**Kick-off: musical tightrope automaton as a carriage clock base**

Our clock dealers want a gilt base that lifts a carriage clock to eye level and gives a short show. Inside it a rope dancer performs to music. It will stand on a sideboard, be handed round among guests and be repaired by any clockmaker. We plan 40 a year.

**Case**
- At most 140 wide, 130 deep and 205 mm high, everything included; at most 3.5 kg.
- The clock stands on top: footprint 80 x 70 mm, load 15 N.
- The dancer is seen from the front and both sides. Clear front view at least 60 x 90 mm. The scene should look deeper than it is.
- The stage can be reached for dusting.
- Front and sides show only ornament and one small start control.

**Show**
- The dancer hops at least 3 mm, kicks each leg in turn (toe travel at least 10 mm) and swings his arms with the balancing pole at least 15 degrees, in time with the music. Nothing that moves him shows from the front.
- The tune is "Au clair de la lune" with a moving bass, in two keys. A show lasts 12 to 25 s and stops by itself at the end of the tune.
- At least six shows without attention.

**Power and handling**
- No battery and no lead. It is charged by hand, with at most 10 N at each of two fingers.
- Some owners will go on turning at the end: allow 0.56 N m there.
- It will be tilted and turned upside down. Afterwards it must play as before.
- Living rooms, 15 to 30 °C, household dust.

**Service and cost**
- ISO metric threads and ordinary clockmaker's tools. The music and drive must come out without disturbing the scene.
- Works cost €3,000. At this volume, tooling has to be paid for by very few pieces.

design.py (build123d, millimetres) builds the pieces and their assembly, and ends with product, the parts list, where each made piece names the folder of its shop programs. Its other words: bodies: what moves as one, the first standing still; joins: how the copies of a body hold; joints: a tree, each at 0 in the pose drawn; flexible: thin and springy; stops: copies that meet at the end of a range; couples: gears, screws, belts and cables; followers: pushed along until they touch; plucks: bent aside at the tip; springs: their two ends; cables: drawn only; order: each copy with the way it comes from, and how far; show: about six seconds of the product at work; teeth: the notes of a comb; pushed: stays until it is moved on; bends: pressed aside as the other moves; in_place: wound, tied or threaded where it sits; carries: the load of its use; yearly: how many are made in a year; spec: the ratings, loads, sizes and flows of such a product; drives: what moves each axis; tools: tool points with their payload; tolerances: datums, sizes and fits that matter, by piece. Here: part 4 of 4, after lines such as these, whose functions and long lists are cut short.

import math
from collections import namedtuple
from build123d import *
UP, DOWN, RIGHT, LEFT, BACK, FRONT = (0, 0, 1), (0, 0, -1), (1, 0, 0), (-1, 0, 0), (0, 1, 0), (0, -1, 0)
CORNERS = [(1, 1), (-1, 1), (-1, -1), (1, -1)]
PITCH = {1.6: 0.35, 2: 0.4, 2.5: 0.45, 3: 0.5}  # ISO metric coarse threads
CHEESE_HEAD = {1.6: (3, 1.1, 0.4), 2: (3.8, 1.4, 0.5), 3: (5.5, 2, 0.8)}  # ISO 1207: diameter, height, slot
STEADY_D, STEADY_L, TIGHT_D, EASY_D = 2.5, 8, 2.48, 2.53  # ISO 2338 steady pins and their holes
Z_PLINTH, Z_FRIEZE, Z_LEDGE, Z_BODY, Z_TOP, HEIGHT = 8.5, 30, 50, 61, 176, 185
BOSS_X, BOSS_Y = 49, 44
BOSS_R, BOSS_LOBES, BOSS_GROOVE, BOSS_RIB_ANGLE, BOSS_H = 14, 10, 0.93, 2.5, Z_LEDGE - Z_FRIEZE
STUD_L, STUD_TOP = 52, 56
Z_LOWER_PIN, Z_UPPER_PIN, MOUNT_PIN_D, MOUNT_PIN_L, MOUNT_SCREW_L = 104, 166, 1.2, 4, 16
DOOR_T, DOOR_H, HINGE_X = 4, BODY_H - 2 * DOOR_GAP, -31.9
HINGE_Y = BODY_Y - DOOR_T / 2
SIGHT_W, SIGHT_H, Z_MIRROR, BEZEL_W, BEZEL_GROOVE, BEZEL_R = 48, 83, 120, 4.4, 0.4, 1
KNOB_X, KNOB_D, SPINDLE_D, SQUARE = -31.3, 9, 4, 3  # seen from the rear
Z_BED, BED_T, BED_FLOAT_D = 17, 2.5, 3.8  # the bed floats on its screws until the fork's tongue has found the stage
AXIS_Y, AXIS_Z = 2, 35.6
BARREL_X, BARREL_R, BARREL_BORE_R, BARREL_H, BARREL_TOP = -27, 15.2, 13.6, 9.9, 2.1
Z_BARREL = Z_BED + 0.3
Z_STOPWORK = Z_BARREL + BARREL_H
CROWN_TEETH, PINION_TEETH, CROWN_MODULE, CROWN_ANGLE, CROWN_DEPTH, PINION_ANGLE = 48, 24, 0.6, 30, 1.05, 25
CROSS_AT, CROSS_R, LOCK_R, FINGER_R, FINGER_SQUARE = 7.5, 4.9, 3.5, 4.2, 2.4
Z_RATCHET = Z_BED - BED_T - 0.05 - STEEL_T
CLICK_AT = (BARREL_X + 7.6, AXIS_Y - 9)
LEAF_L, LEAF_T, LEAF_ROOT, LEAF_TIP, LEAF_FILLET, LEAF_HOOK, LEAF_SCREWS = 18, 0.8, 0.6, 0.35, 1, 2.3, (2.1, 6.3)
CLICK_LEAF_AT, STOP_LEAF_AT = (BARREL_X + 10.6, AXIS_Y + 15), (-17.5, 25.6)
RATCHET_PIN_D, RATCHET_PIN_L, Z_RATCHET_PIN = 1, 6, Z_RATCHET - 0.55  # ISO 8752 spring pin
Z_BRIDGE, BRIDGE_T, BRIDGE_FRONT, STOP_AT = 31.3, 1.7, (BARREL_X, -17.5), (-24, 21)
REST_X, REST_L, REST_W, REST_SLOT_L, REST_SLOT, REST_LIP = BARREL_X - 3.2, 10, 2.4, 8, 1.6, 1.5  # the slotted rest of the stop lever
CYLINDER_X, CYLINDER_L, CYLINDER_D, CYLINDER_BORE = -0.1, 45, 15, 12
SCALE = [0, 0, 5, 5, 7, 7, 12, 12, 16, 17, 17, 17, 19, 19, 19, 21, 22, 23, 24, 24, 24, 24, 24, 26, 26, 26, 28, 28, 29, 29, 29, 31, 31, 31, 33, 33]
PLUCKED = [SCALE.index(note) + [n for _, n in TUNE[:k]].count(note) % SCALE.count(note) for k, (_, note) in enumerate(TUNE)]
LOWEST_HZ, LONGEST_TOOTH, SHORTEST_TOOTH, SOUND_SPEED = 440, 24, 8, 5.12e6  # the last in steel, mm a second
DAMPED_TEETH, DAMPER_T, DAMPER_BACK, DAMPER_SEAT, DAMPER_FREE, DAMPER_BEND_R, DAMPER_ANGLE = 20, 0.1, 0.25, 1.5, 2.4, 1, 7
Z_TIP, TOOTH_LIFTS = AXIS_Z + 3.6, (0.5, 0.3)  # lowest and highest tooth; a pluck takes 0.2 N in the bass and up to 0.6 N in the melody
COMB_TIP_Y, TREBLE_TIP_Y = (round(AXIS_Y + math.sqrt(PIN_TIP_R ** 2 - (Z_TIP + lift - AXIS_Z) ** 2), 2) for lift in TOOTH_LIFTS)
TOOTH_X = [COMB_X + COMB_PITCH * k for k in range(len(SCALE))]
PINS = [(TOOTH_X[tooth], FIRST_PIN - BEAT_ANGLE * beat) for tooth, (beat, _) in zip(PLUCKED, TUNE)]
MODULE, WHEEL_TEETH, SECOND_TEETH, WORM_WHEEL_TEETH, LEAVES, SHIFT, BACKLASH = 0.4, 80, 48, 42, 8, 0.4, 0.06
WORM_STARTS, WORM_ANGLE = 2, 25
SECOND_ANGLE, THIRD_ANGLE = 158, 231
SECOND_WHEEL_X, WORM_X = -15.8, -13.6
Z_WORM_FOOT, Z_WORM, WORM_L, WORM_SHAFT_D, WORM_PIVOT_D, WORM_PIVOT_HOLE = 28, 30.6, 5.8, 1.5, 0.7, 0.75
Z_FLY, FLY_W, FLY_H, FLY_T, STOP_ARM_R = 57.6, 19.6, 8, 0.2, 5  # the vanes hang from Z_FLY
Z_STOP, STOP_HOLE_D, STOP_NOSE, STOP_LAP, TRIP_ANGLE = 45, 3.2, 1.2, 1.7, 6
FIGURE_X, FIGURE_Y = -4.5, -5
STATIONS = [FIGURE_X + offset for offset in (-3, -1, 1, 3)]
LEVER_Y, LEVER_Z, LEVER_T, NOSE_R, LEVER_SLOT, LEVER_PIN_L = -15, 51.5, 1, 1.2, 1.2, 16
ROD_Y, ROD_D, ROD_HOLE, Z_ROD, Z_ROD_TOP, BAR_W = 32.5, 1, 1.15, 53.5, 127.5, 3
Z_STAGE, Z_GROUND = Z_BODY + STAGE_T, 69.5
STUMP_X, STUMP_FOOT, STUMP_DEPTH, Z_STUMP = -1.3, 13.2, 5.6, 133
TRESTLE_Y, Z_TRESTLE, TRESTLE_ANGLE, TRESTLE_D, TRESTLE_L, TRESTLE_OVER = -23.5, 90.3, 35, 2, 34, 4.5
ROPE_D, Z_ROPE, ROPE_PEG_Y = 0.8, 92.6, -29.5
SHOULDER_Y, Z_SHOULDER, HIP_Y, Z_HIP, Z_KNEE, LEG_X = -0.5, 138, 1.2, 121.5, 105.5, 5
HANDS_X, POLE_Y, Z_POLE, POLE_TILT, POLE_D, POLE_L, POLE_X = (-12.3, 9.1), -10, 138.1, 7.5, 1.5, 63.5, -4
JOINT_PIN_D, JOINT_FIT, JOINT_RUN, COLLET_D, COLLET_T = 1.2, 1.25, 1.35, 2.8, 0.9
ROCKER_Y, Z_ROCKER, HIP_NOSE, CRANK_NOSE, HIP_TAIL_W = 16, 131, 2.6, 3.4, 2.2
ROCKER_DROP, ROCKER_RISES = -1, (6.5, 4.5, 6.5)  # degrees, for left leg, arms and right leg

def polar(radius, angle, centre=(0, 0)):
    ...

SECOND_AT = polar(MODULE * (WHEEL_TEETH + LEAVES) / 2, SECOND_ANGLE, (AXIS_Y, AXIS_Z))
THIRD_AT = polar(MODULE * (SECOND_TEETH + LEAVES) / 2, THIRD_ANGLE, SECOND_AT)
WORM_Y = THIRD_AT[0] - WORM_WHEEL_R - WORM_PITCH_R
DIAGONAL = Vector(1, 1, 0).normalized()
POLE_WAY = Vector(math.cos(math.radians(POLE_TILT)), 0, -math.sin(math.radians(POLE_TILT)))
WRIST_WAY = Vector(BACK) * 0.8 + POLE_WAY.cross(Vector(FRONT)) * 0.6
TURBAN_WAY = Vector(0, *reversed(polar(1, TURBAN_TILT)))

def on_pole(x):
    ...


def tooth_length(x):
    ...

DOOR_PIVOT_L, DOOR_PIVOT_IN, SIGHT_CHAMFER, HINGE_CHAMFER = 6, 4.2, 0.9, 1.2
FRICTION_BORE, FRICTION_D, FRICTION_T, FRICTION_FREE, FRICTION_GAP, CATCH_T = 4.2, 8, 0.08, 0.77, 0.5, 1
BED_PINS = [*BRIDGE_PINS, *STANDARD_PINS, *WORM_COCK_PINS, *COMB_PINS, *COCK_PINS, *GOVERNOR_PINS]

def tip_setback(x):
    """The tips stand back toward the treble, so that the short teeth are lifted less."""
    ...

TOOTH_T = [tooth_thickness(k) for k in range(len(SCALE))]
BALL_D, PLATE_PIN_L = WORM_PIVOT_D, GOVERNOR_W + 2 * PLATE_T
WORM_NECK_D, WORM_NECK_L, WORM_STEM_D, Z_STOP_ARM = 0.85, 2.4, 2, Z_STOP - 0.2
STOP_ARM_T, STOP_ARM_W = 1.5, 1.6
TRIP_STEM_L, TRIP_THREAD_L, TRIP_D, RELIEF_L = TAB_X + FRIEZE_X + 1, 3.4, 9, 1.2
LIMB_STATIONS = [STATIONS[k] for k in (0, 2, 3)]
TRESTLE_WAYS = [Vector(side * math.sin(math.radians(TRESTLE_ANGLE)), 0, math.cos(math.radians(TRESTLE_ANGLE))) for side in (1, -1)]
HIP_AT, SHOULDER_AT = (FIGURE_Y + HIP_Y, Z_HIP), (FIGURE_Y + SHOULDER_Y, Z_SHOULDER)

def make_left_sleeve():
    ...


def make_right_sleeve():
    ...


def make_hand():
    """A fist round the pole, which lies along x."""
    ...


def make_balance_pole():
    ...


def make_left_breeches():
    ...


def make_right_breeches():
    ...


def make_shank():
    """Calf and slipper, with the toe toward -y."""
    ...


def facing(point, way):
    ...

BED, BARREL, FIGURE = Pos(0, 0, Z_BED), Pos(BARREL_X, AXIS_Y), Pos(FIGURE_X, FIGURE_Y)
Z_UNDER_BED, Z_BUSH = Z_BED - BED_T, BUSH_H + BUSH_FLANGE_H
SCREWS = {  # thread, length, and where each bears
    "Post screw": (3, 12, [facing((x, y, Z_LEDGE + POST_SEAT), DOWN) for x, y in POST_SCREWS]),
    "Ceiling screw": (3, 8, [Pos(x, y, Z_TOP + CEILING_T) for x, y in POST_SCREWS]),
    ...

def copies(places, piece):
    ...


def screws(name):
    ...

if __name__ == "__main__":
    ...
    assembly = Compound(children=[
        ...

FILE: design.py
        Pos(FIGURE_X, *SHOULDER_AT) * make_left_sleeve(),  # Left sleeve-1
        Pos(FIGURE_X, *SHOULDER_AT) * make_right_sleeve(),  # Right sleeve-1
        *copies([FIGURE * Plane(on_pole(x), x_dir=POLE_WAY, z_dir=WRIST_WAY).location for x in HANDS_X], make_hand()),  # Hand
        FIGURE * facing(on_pole(POLE_X), POLE_WAY) * make_balance_pole(),  # Balance pole-1
        Pos(FIGURE_X, *HIP_AT) * make_left_breeches(),  # Left breeches-1
        Pos(FIGURE_X, *HIP_AT) * make_right_breeches(),  # Right breeches-1
        *copies([FIGURE * Location((side * LEG_X, 0, Z_KNEE), (0, 0, side * 45)) for side in (-1, 1)], make_shank()),  # Shank
        *screws("Post screw"),  # Post screw
        *screws("Ceiling screw"),  # Ceiling screw
        *screws("Top screw"),  # Top screw
        *screws("Lower mount screw"),  # Lower mount screw
        *screws("Upper mount screw"),  # Upper mount screw
        *screws("Door screw"),  # Door screw
        *screws("Catch screw"),  # Catch screw
        *screws("Cover screw"),  # Cover screw
        *screws("Bed screw"),  # Bed screw
        *screws("Foot screw"),  # Foot screw
        *screws("Click screw"),  # Click screw
        *screws("Cross screw"),  # Cross screw
        *screws("Stop lever screw"),  # Stop lever screw
        *screws("Leaf screw"),  # Leaf screw
        *screws("Key screw"),  # Key screw
        *screws("Comb screw"),  # Comb screw
        *screws("Plate screw"),  # Plate screw
        *screws("Return screw"),  # Return screw
        *screws("Fork screw"),  # Fork screw
        *screws("Stage screw"),  # Stage screw
        *screws("Stump screw"),  # Stump screw
    ])


# ---------------------------------------------------------------- product

def numbered(name, *numbers):
    return [f"{name}-{n}" for n in numbers]


def every(name, count=None):
    return numbered(name, *range(1, (count or len(SCREWS[name][2])) + 1))


def put(names, way=None, travel=20):
    step = {"put": [names] if isinstance(names, str) else names}
    return step | {"from": list(way), "travel": travel} if way else step


def group(name, *steps):
    return {"group": name, "steps": list(steps)}


def made(names, material, finish, **more):
    return {name: {"folder": name.lower().replace(" ", "_"), "material": material, "finish": finish, **more} for name in names}


def bought_screw(name):
    d, length, _ = SCREWS[name]
    head, high, _ = CHEESE_HEAD[d]
    sunk = name == "Upper mount screw"
    metal = "brass" if sunk else "steel"
    return {"bought": f"slotted screw {'ISO 2009' if sunk else 'ISO 1207'} M{d}x{length}", "material": metal, "finish": metal, "grams": round(0.005 * (d * d * length + head * head * high), 2),
            "threads": [{"male": True, "d": d, "pitch": PITCH[d], "from": [0, 0, -1.2 * sunk], "to": [0, 0, -length]}]}


def hinge(name, on, at, axis, span=None, **more):
    return {"name": name, "type": "hinge", "on": on, "moves": name, "at": list(at), "axis": list(axis), **({"range": span} if span else {}), **more}


def slide(name, x, lift):
    return {"name": name, "type": "slide", "on": "frame", "moves": name, "at": [x, ROD_Y, Z_ROD], "axis": list(UP), "range": [0, lift]}


def follower(joint, piece, cam, toward=-1):
    return {"joint": joint, "between": [piece, cam], "toward": toward}


CAST, BAR, SHEET, ARBOR_STEEL = "brass CC754S", "brass C360", "brass C260", "alloy steel 42CrMo4"
RED, YELLOW, FLESH, EARTH = "#b8261c paint", "#d39a1e paint", "#e0b496 paint", "#26221a paint"
MOTIONS = ["left leg", "body", "arms", "right leg"]
CAMS = ["Leg cam-1", "Body cam-1", "Arm cam-1", "Leg cam-2"]
LIMBS = {"left leg": ("Leg rocker-1", "Left breeches-1"), "arms": ("Arm rocker-1", "Arm crank-1"), "right leg": ("Leg rocker-2", "Right breeches-1")}
PANES = ["Front pane-1", "Side pane-1", "Side pane-2"]
MOUNTS = every("Lower mount", 4) + every("Upper mount", 4)
PLANTS = every("Tall plant", 2) + every("Low plant", 2)
DAMPERS = every("Damper", DAMPED_TEETH)
LEVER_SWING, ROD_LIFT, BODY_LIFT, HIP_SWING, ARM_SWING = 6.5, 5.4, 3.7, [-7, 28], [-5, 28]
RUN_ANGLE, DOOR_ANGLE = 900, 100
OUTWARD = [[sx * DIAGONAL.X, sy * DIAGONAL.Y, 0] for sx, sy in CORNERS]
INWARD = [[-x, -y, 0] for x, y, _ in OUTWARD]

product = {
    "name": "Musical tightrope automaton in a gilt carriage clock base",
    "yearly": 40,
    "pieces": {
        **made(["Plinth", "Frieze", "Melon boss", "Ledge", "Cartouche", "Lower mount", "Upper mount", "Top"], CAST, "gold"),
        **made(["Post", "Jamb", "Hinge jamb", "Door", "Door knob"], BAR, "gold"),
        **made(["Trip knob"], BAR, "gold", threads=[{"male": True, "d": 2, "pitch": PITCH[2], "from": [0, 0, -TRIP_THREAD_L], "to": [0, 0, -RELIEF_L]}]),
        **made(["Front frame", "Side frame", "Ceiling", "Door back", "Door catch"], SHEET, "gold"),
        **made(["Foot"], BAR, "#4a3a1e paint"),
        **made(["Key", "Barrel bridge"], CAST, "brass"),
        **made(["Bottom cover", "Bedplate", "Governor plate", "Stop arm", "Leg cam", "Body cam", "Arm cam", "Return clamp", "Lever fork", "Keeper", "Stage floor"], SHEET, "brass"),
        **made(["Fly"], "phosphor bronze", "bronze"),
        **made(["Cam lever", "Push rod"], "nickel silver", "steel"),
        **made(["Carrier"], "nickel silver", "black paint"),
        **made(["Barrel", "Barrel lid", "Pivot bush", "Cylinder", "Cylinder cap", "Cylinder wheel", "Cylinder cock", "Comb block", "Governor block", "Worm cock",
                "Second wheel", "Worm wheel", "Lever standard", "Collet"], BAR, "brass"),
        **made(["Barrel arbor", "Spring hook", "Cylinder arbor", "Cylinder pinion", "Second pinion", "Third pinion", "Worm"], ARBOR_STEEL, "steel"),
        **made(["Stop finger", "Maltese cross", "Ratchet", "Click", "Comb", "Cylinder pin", "Fly spring"], "spring steel", "steel"),
        **made(["Shoulder shaft"], "steel C45", "steel"),
        **made(["Stop lever"], "structural steel S355", "steel"),
        **made(["Leaf spring", "Return spring"], "spring steel", "steel", flexible=True),
        **made(["Stump"], CAST, EARTH),
        **made(["Rod guide", "Leg rocker", "Arm rocker", "Rocker gate", "Arm crank"], SHEET, "black paint"),
        **made(["Trestle pole"], SHEET, EARTH),
        **made(["Balance pole"], SHEET, RED),
        **made(["Skirt"], SHEET, "#efeadb paint"),
        **made(["Ground"], "resin", EARTH),
        **made(["Tall plant", "Low plant"], "resin", "#8a8430 paint"),
        **made(["Torso", "Left sleeve", "Right sleeve"], "resin", YELLOW),
        **made(["Head", "Hand", "Shank"], "resin", FLESH),
        **made(["Turban"], "resin", "#e6d3a0 paint"),
        **made(["Left breeches", "Right breeches"], "resin", RED),
        **made(["Damper"], "PET", "white plastic", flexible=True),
        **made(["Mirror pad", "Glazing strip"], "felt", "green felt"),
        "Front pane": {"bought": "bevelled glass 77.2 x 113 x 3", "material": "glass", "finish": "clear", "grams": 60},
        "Side pane": {"bought": "bevelled glass 67.2 x 113 x 3", "material": "glass", "finish": "clear", "grams": 52},
        "Mirror": {"bought": "silvered mirror glass 54 x 89 x 2", "material": "glass", "finish": "chrome", "grams": 24},
        "Mainspring": {"bought": "clock mainspring with eyes 6.5 x 0.28 x 980", "material": "spring steel", "finish": "blackened steel", "grams": 14, "flexible": True},
        "Friction washer": {"bought": f"wave spring washer {FRICTION_BORE} x {FRICTION_D} x {FRICTION_T}, free height {FRICTION_FREE}, 8 N at {FRICTION_GAP}", "material": "spring steel", "finish": "steel", "grams": 0.02, "flexible": True},
        "Ratchet pin": {"bought": f"slotted spring pin ISO 8752 {RATCHET_PIN_D} x {RATCHET_PIN_L}, heavy duty", "material": "spring steel", "finish": "blackened steel", "grams": 0.02},
        "Corner stud": {"bought": f"ROD M3x{STUD_L}"},
        "Mount pin": {"bought": f"ISO2338 {MOUNT_PIN_D}x{MOUNT_PIN_L}"},
        "Door pivot": {"bought": f"ISO2338 2x{DOOR_PIVOT_L}"},
        **{name: {"bought": f"ISO2338 {STEADY_D}x{STEADY_L}"} for name in ("Steady pin", "Comb dowel", "Keeper pin")},
        "Plate pin": {"bought": f"ISO2338 {STEADY_D}x{PLATE_PIN_L:g}"},
        "Lever pin": {"bought": f"ISO2338 {STEADY_D}x{LEVER_PIN_L}"},
        **{name: {"bought": f"ISO2338 {JOINT_PIN_D}x{length}"} for name, length in (("Rocker pin", 10), ("Hip pin", 12))},
        "Door washer": {"bought": "ISO7089 M2"},
        "Catch washer": {"bought": "ISO7089 M1.6"},
        "Cam washer": {"bought": "ISO7089 M4"},
        "Arbor nut": {"bought": "ISO4032 M2.5"},
        "Trip nut": {"bought": "ISO4032 M2"},
        "End stone": {"bought": f"BALL {BALL_D}"},
        **{name: bought_screw(name) for name in SCREWS}},
    "bodies": {
        "frame": ["Plinth-1"],
        "barrel": ["Barrel-1", "Barrel lid-1", "Spring hook-2", "Mainspring-1", "Pivot bush-1", "Cross screw-1"],  # the spring's inner end goes with the winder
        "winder": ["Barrel arbor-1", "Spring hook-1", "Stop finger-1", "Ratchet-1", "Ratchet pin-1", "Key-1", "Key screw-1"],
        "cross": ["Maltese cross-1"],
        "click": ["Click-1"],
        "cylinder": ["Cylinder arbor-1", "Cylinder-1", *every("Cylinder cap", 2), *every("Cylinder pin", len(PINS)), *CAMS, *every("Cam washer", 4), "Cylinder wheel-1", "Cylinder pinion-1", "Arbor nut-1"],
        "second arbor": ["Second pinion-1", "Second wheel-1"],
        "third arbor": ["Third pinion-1", "Worm wheel-1"],
        "fly": ["Worm-1", "Stop arm-1", "Fly spring-1", "Collet-8"],
        "vanes": ["Fly-1"],
        "trip": ["Stop lever-1", "Trip nut-1", "Trip knob-1"],
        **{f"{motion} lever": [f"Cam lever-{k + 1}"] for k, motion in enumerate(MOTIONS)},
        **{f"{motion} rod": [f"Push rod-{k + 1}"] for k, motion in enumerate(LIMBS)},
        "body": ["Carrier-1", "Rocker gate-1", "Keeper-1", "Rocker pin-1", "Hip pin-1", *every("Collet", 7), "Torso-1", "Skirt-1", "Head-1", "Turban-1"],
        **{f"{motion} rocker": [rocker] for motion, (rocker, _) in LIMBS.items()},
        "left leg": ["Left breeches-1", "Shank-1"],
        "right leg": ["Right breeches-1", "Shank-2"],
        "arms": ["Shoulder shaft-1", "Arm crank-1", "Left sleeve-1", "Right sleeve-1", *every("Hand", 2), "Balance pole-1"],
        "door": ["Door-1", "Mirror-1", "Mirror pad-1", "Door back-1", *every("Door pivot", 2), *every("Door screw"), "Friction washer-1"],
        "catch": ["Door knob-1", "Door catch-1", "Catch washer-1", "Catch screw-1"]},
    "joins": [  # the corner studs, arbor nut, trip knob, and the screws of key, catch and pivot bushes go in with thread lock
        *[[pin, "Bedplate-1", "press"] for pin in every("Steady pin", len(BED_PINS))],
        *[[pin, "Comb block-1", "press"] for pin in every("Comb dowel", 2)],
        *[[pin, "Governor block-1", "press"] for pin in every("Plate pin", 2)],
        *[[pin, "Door-1", "solder"] for pin in every("Door pivot", 2)],
        *[[a, b, "press"] for a, b in (("Barrel lid-1", "Barrel-1"), ("Spring hook-2", "Barrel-1"), ("Spring hook-1", "Barrel arbor-1"), ("Keeper pin-1", "Stage floor-1"), ("Second wheel-1", "Second pinion-1"),
                                       ("Worm wheel-1", "Third pinion-1"), ("Lever pin-1", "Lever standard-1"), ("Ratchet pin-1", "Barrel arbor-1"))],
        *[[cartouche, "Ledge-1", "solder"] for cartouche in every("Cartouche", 4)],
        *[[pin, mount, "solder"] for pin, mount in zip(every("Mount pin", 8), MOUNTS)],
        *[[cap, piece, "solder"] for cap in every("Cylinder cap", 2) for piece in ("Cylinder-1", "Cylinder arbor-1")],
        *[[a, b, "solder"] for a, b in (("Frieze-1", "Plinth-1"), ("Jamb-1", "Post-1"), ("Hinge jamb-1", "Post-2"), ("Rod guide-1", "Stump-1"), ("Stop arm-1", "Worm-1"),
                                        ("Hip pin-1", "Carrier-1"), ("Rocker pin-1", "Carrier-1"), ("Arm crank-1", "Shoulder shaft-1"), ("Trip nut-1", "Stop lever-1"))],
        *[[pin, "Cylinder-1", "glue"] for pin in every("Cylinder pin", len(PINS))],
        *[[damper, "Comb-1", "glue"] for damper in DAMPERS],
        *[[strip, PANES[k % 3], "glue"] for k, strip in enumerate(every("Glazing strip", 6))],
        *[[piece, "Ground-1", "glue"] for piece in PLANTS + every("Trestle pole", 2)],
        # Collets and figure are cemented with shellac, which spirit lets go for a repair.
        *[[collet, pin, "glue"] for pin, numbers in (("Rocker pin-1", (1, 5)), ("Hip pin-1", (6, 7)), ("Worm-1", (8,))) for collet in numbered("Collet", *numbers)],
        *[[a, b, "glue"] for a, b in (("Ground-1", "Stage floor-1"), ("Keeper-1", "Carrier-1"), ("Rocker gate-1", "Carrier-1"), ("Torso-1", "Carrier-1"), ("Skirt-1", "Torso-1"), ("Head-1", "Torso-1"), ("Turban-1", "Head-1"), ("Left sleeve-1", "Shoulder shaft-1"),
                                      ("Right sleeve-1", "Shoulder shaft-1"), ("Hand-1", "Left sleeve-1"), ("Hand-2", "Right sleeve-1"), ("Balance pole-1", "Hand-1"), ("Balance pole-1", "Hand-2"),
                                      ("Shank-1", "Left breeches-1"), ("Shank-2", "Right breeches-1"))]],
    "joints": [
        hinge("trip", "frame", (*STOP_AT, Z_STOP), DOWN, [0, TRIP_ANGLE], holds_by="hand"),  # once tripped it rides on the cylinder wheel until the tune ends
        # Barrel and winder both go on for ever in one sense; the stopwork keeps them within four turns of each other
        hinge("barrel", "frame", (BARREL_X, AXIS_Y, Z_BARREL), UP, [0, RUN_ANGLE], after={"trip": TRIP_ANGLE}),
        hinge("winder", "frame", (BARREL_X, AXIS_Y, Z_BED), UP, holds_by=["Click-1", "Ratchet-1"]),
        hinge("cross", "barrel", (BARREL_X - CROSS_AT, AXIS_Y, Z_STOPWORK), UP),  # its full arm stops it after four steps
        hinge("click", "frame", (*CLICK_AT, Z_RATCHET), DOWN, [0, 9]),
        hinge("cylinder", "frame", (CYLINDER_X, AXIS_Y, AXIS_Z), RIGHT),
        hinge("second arbor", "frame", (WORM_X, *SECOND_AT), RIGHT),
        hinge("third arbor", "frame", (WORM_X, *THIRD_AT), RIGHT),
        hinge("fly", "frame", (WORM_X, WORM_Y, Z_WORM), UP),
        hinge("vanes", "fly", (WORM_X, WORM_Y, Z_FLY), UP, holds_by=["Fly spring-1", "Fly-1"]),
        *[hinge(f"{motion} lever", "frame", (x, LEVER_Y, LEVER_Z), RIGHT, [0, LEVER_SWING]) for motion, x in zip(MOTIONS, STATIONS)],
        slide("body", STATIONS[1], BODY_LIFT),
        *[slide(f"{motion} rod", x, ROD_LIFT) for motion, x in zip(LIMBS, LIMB_STATIONS)],
        *[hinge(f"{motion} rocker", "body", (x, ROCKER_Y, Z_ROCKER), RIGHT, [ROCKER_DROP, rise]) for motion, x, rise in zip(LIMBS, LIMB_STATIONS, ROCKER_RISES)],
        hinge("left leg", "body", (STATIONS[0], *HIP_AT), LEFT, HIP_SWING),
        hinge("right leg", "body", (STATIONS[3], *HIP_AT), LEFT, HIP_SWING),
        hinge("arms", "body", (STATIONS[1], *SHOULDER_AT), LEFT, ARM_SWING),
        hinge("door", "frame", (HINGE_X, HINGE_Y, Z_BODY), UP, [0, DOOR_ANGLE], after={"catch": 180}, holds_by="hand"),
        # A turnbuckle, which its wave washer keeps where it is left.
        hinge("catch", "door", (-KNOB_X, HINGE_Y, Z_MIRROR), BACK, holds_by=["Friction washer-1", "Door knob-1"])],
    "stops": [
        {"joint": "trip", "at": 0, "between": ["Stop lever-1", "Cylinder wheel-1"]},
        {"joint": "trip", "at": TRIP_ANGLE, "between": ["Trip knob-1", "Frieze-1"]},
        *[{"joint": f"{motion} rocker", "at": end, "between": [LIMBS[motion][0], "Rocker gate-1"]} for motion, rise in zip(LIMBS, ROCKER_RISES) for end in (ROCKER_DROP, rise)],
        {"joint": "door", "at": 0, "between": ["Door back-1", "Jamb-1"]},
        {"joint": "door", "at": DOOR_ANGLE, "between": ["Door-1", "Hinge jamb-1"]}],
    "couples": [
        {"follows": "cylinder", "drive": "barrel", "ratio": CROWN_TEETH / PINION_TEETH, "between": ["Cylinder pinion-1", "Barrel-1"]},
        {"follows": "second arbor", "drive": "cylinder", "ratio": -WHEEL_TEETH / LEAVES, "between": ["Second pinion-1", "Cylinder wheel-1"]},
        {"follows": "third arbor", "drive": "second arbor", "ratio": -SECOND_TEETH / LEAVES, "between": ["Third pinion-1", "Second wheel-1"]},
        {"follows": "fly", "drive": "third arbor", "ratio": WORM_WHEEL_TEETH / WORM_STARTS, "between": ["Worm-1", "Worm wheel-1"]}],
    "followers": [
        {"joint": "cross", "between": ["Maltese cross-1", "Stop finger-1"], "pushed": True},
        follower("click", "Click-1", "Ratchet-1"),
        *[follower(f"{motion} lever", f"Cam lever-{k + 1}", CAMS[k]) for k, motion in enumerate(MOTIONS)],
        follower("body", "Carrier-1", "Cam lever-2"),
        *[follower(f"{motion} rod", f"Push rod-{k + 1}", f"Cam lever-{MOTIONS.index(motion) + 1}") for k, motion in enumerate(LIMBS)],
        *[follower(f"{motion} rocker", LIMBS[motion][0], f"Push rod-{k + 1}") for k, motion in enumerate(LIMBS)],
        *[follower(motion, piece, rocker) for motion, (rocker, piece) in LIMBS.items()]],
    "plucks": [["Comb-1", "Cylinder-1"], *[["Comb-1", pin] for pin in every("Cylinder pin", len(PINS))],
               *[[DAMPERS[tooth], pin] for tooth, pin in zip(PLUCKED, every("Cylinder pin", len(PINS))) if tooth < DAMPED_TEETH]],
    "teeth": [{"note_hz": round(LOWEST_HZ * 2 ** (note / 12)), "root": [x, COMB_TIP_Y + tooth_length(x), Z_TIP + t / 2], "tip": [x, COMB_TIP_Y + tip_setback(x), Z_TIP + t / 2]} for x, t, note in zip(TOOTH_X, TOOTH_T, SCALE)],
    # Each spring bears near its lever's pivot: a leaf spring's tip moves 1.7 mm at most, a finger of the return spring 2 mm.
    "bends": [["Leaf spring-1", "Click-1"], ["Leaf spring-2", "Stop lever-1"], ["Mainspring-1", "Spring hook-1"], *[["Return spring-1", lever] for lever in every("Cam lever", 4)]],
    "springs": [{"copy": "Leaf spring-1", "from": ["frame", [*CLICK_LEAF_AT, Z_UNDER_BED - LEAF_T / 2]], "to": ["click", [CLICK_LEAF_AT[0] - LEAF_HOOK, CLICK_LEAF_AT[1] - LEAF_L, Z_UNDER_BED - LEAF_T / 2]]},
                {"copy": "Fly spring-1", "from": ["fly", [WORM_X, WORM_Y, Z_STOP_ARM + STOP_ARM_T]], "to": ["vanes", [WORM_X, WORM_Y, Z_FLY - FLY_T]]}],
    # One mainspring works every motion, between the barrel and an arbor that the click holds to bed and bridge; rated is run down, peak is wound
    "drives": [{"joint": "barrel", "by": ["Barrel bridge-1", "Mainspring-1"], "rated": 0.082, "peak": 0.144, "speed": 10, "brake": True}],
    "tools": [{"on": "Hand-1", "at": list(on_pole(HANDS_X[0]) + (FIGURE_X, FIGURE_Y, 0)), "payload_kg": 0.001}],  # the hands carry only the pole
    # The mainspring is the only supply: there is no electric part. The one cord is the tightrope.
    "cables": [{"d": ROPE_D, "finish": "#3a3020 cord", "through": [["frame", [0, ROPE_PEG_Y, Z_GROUND - 2], list(UP)], ["frame", [0, TRESTLE_Y, Z_ROPE + 0.3], list(BACK)], ["frame", [0, ROD_Y - STUMP_DEPTH + 2, Z_ROPE], list(BACK)]]}],
    "order": [
        put("Ledge-1"),
        *[put(f"Cartouche-{k + 1}", way) for k, way in enumerate((FRONT, RIGHT, BACK, LEFT))],
        group("figure",
              put("Carrier-1"), put(["Rocker pin-1", "Hip pin-1"], RIGHT),
              put("Collet-3", RIGHT), put("Arm rocker-1", RIGHT), put("Collet-4", RIGHT), put("Collet-2", LEFT),
              group("left leg", put("Left breeches-1"), put("Shank-1", DOWN)), group("right leg", put("Right breeches-1"), put("Shank-2", DOWN)),
              put("@left leg", LEFT), put("@right leg", RIGHT), put("Leg rocker-1", LEFT), put("Leg rocker-2", RIGHT), put(numbered("Collet", 1, 6), LEFT), put(numbered("Collet", 5, 7), RIGHT),
              put("Rocker gate-1", BACK), group("crank", put("Shoulder shaft-1"), put("Arm crank-1", RIGHT)), put("@crank", RIGHT), put("Torso-1", FRONT), put("Skirt-1", FRONT, 30),
              group("left arm", put("Left sleeve-1"), put("Hand-1", -WRIST_WAY)), group("right arm", put("Right sleeve-1"), put("Hand-2", -WRIST_WAY)),
              put("@left arm", LEFT), put("@right arm", RIGHT), put("Balance pole-1", POLE_WAY, 80), put("Head-1", UP), put("Turban-1", TURBAN_WAY)),
        group("stage",
              put("Stage floor-1"), put("Stump-1", UP), put(every("Stump screw"), DOWN), put("Rod guide-1", UP), put("Ground-1", FRONT, 80),
              put("Trestle pole-1", TRESTLE_WAYS[0], 40), put("Trestle pole-2", TRESTLE_WAYS[1], 40), put(PLANTS, UP, 40), put("@figure", UP, 90),
              put("Keeper-1", FRONT), put("Keeper pin-1", DOWN)),
        put("@stage", UP, 30), put(every("Stage screw"), DOWN),
        *[group(mount, put(mount), put(f"Mount pin-{k + 1}", INWARD[k % 4])) for k, mount in enumerate(MOUNTS)],
        *[group(f"corner {k + 1}", put(f"Post-{k + 1}"), *[put("Jamb-1", LEFT), put("Hinge jamb-1", RIGHT)][k:k + 1], *[put(f"@{mount}", OUTWARD[k]) for mount in MOUNTS[k::4]],
                put([f"Lower mount screw-{k + 1}", f"Upper mount screw-{k + 1}"], INWARD[k])) for k in range(4)],
        group("door",
              put("Door-1"), put("Door pivot-1", DOWN), put("Door pivot-2", UP), put("Mirror-1", BACK), put("Mirror pad-1", BACK), put("Door back-1", BACK), put(every("Door screw"), BACK),
              put("Friction washer-1", BACK), put("Door knob-1", BACK), put("Door catch-1", FRONT), put("Catch washer-1", FRONT), put("Catch screw-1", FRONT)),
        group("glazed body",
              put("Ceiling-1"), *[put(f"@corner {k + 1}", DOWN) for k in range(4)], put(every("Ceiling screw"), UP), put("Top-1", UP), put(every("Top screw"), DOWN),
              put(["Front frame-1", *every("Side frame", 2)], DOWN, 120), put(numbered("Glazing strip", 4, 5, 6), DOWN, 120), put(PANES, DOWN, 120), put(numbered("Glazing strip", 1, 2, 3), DOWN), put("@door", DOWN, 125)),
        put("Door washer-1", UP), put("@glazed body", UP, 110), put(every("Post screw"), DOWN), put(every("Corner stud", 4), DOWN), put(every("Melon boss", 4), DOWN, 50),
        group("base", put("Plinth-1"), put("Frieze-1", UP)),
        put("@base", DOWN, 50), put(every("Foot", 4), DOWN),
        group("barrel",
              put("Barrel-1"), put("Spring hook-2") | {"path": [[-4, 0, 0], [0, 0, -12]]}, group("arbor", put("Barrel arbor-1"), put("Spring hook-1", RIGHT)), put("@arbor", DOWN),
              put("Mainspring-1") | {"in_place": "wound"}, put("Barrel lid-1", DOWN), put("Stop finger-1", UP), put("Maltese cross-1", UP), put("Pivot bush-1", UP), put("Cross screw-1", UP)),
        group("cylinder",
              put("Cylinder-1"), put("Cylinder cap-1", LEFT), put("Cylinder cap-2", RIGHT), put("Cylinder arbor-1", RIGHT, 80),
              *[put(f"Cylinder pin-{k + 1}", (0, *polar(1, angle)), 5) for k, (_, angle) in enumerate(PINS)],
              *[put(piece, LEFT, 30) for k in (3, 2, 1, 0) for piece in (f"Cam washer-{k + 1}", CAMS[k])],
              *[put(piece, LEFT, 30) for piece in ("Cylinder wheel-1", "Cylinder pinion-1", "Arbor nut-1")]),
        group("governor",
              put("Governor block-1"), put(every("Plate pin", 2), RIGHT), put("End stone-1", UP),
              group("fly", put("Worm-1"), put("Stop arm-1", UP), put("Fly spring-1", UP), put("Fly-1", UP), put("Collet-8", UP)), put("@fly", UP, 30),
              group("third arbor", put("Third pinion-1"), put("Worm wheel-1", RIGHT)), put("@third arbor", BACK, 30),
              group("second arbor", put("Second pinion-1"), put("Second wheel-1", LEFT)), put("@second arbor", (0, *polar(-1, THIRD_ANGLE)), 30),
              put("Governor plate-1", LEFT), put("Governor plate-2", RIGHT), put(numbered("Plate screw", 1, 2), LEFT), put(numbered("Plate screw", 3, 4), RIGHT)),
        group("comb", put("Comb block-1"), put(every("Comb dowel", 2), UP), group("teeth", put("Comb-1"), put(DAMPERS, DOWN, 5)), put("@teeth", UP), put(every("Comb screw"), UP)),
        group("levers", put("Lever standard-1"), put(every("Cam lever", 4), UP), put("Lever pin-1", RIGHT), put("Return spring-1", UP), put("Return clamp-1", UP), put(every("Return screw"), UP)),
        group("movement",
              put("Bedplate-1"), put(every("Steady pin", 8), UP), put("@barrel", UP, 30), put("Barrel bridge-1", UP, 30), put(numbered("Foot screw", 1, 2), DOWN),
              put("Ratchet-1", DOWN), put("Ratchet pin-1", LEFT), put("Click-1", DOWN), put("Pivot bush-2", DOWN), put("Click screw-1", DOWN), put("Leaf spring-1", DOWN), put(numbered("Leaf screw", 1, 2), DOWN),
              put("Lever fork-1", UP, 50), put(every("Fork screw"), UP),
              put("@cylinder") | {"path": [[8, 0, 0], [0, 0, 50]]}, put("Cylinder cock-1", RIGHT), put("@governor", FRONT, 40), put(numbered("Steady pin", 9, 10, 11, 12), DOWN),
              put("Worm cock-1", UP, 50), put("@comb", UP, 40), put("@levers", UP, 50), put(numbered("Foot screw", 3, 4, 5, 6, 7, 8), DOWN),
              group("trip", put("Stop lever-1"), put("Trip nut-1", RIGHT)), put("@trip") | {"path": [[-REST_SLOT_L, 0, 0], [0, 0, 30]]}, put("Pivot bush-3", UP), put("Stop lever screw-1", UP), put("Leaf spring-2", UP), put(numbered("Leaf screw", 3, 4), UP)),
        *[put(rod, DOWN, 130) for rod in every("Push rod", 3)], put("@movement", DOWN, 70), put(every("Bed screw"), DOWN), put("Trip knob-1", LEFT), put("Bottom cover-1", DOWN), put(every("Cover screw"), DOWN),
        put("Key-1", DOWN), put("Key screw-1", DOWN)],
    "show": [
             {"move": {"winder": 180}, "seconds": 0.6}, {"move": {"trip": TRIP_ANGLE}, "seconds": 0.3}, {"move": {"barrel": 180}, "seconds": 4.8, "steady": True},
             {"move": {"trip": 0, "catch": 180}, "seconds": 0.3}, {"move": {"door": DOOR_ANGLE}, "seconds": 0.6}],
    # Each pair is screwed up and reamed through to TIGHT_D, then parted; the second piece is eased to EASY_D, and stays with its mate.
    "tolerances": {"together": [*[["Bedplate", foot] for foot in ("Barrel bridge", "Cylinder cock", "Governor block", "Worm cock", "Lever standard", "Comb block")],
                                ["Governor block", "Governor plate"], ["Comb block", "Comb"]]},
    "carries": [{"on": ["Top-1"], "newtons": 15}],
    "spec": {"grams": 2600,
             "loads": [{"joint": "winder", "newton_metres": 0.56}],  # two fingers on the key against the stopwork
             "size": [2 * BOSS_X + 2 * BOSS_R, 2 * BOSS_Y + 2 * BOSS_R, HEIGHT]}}
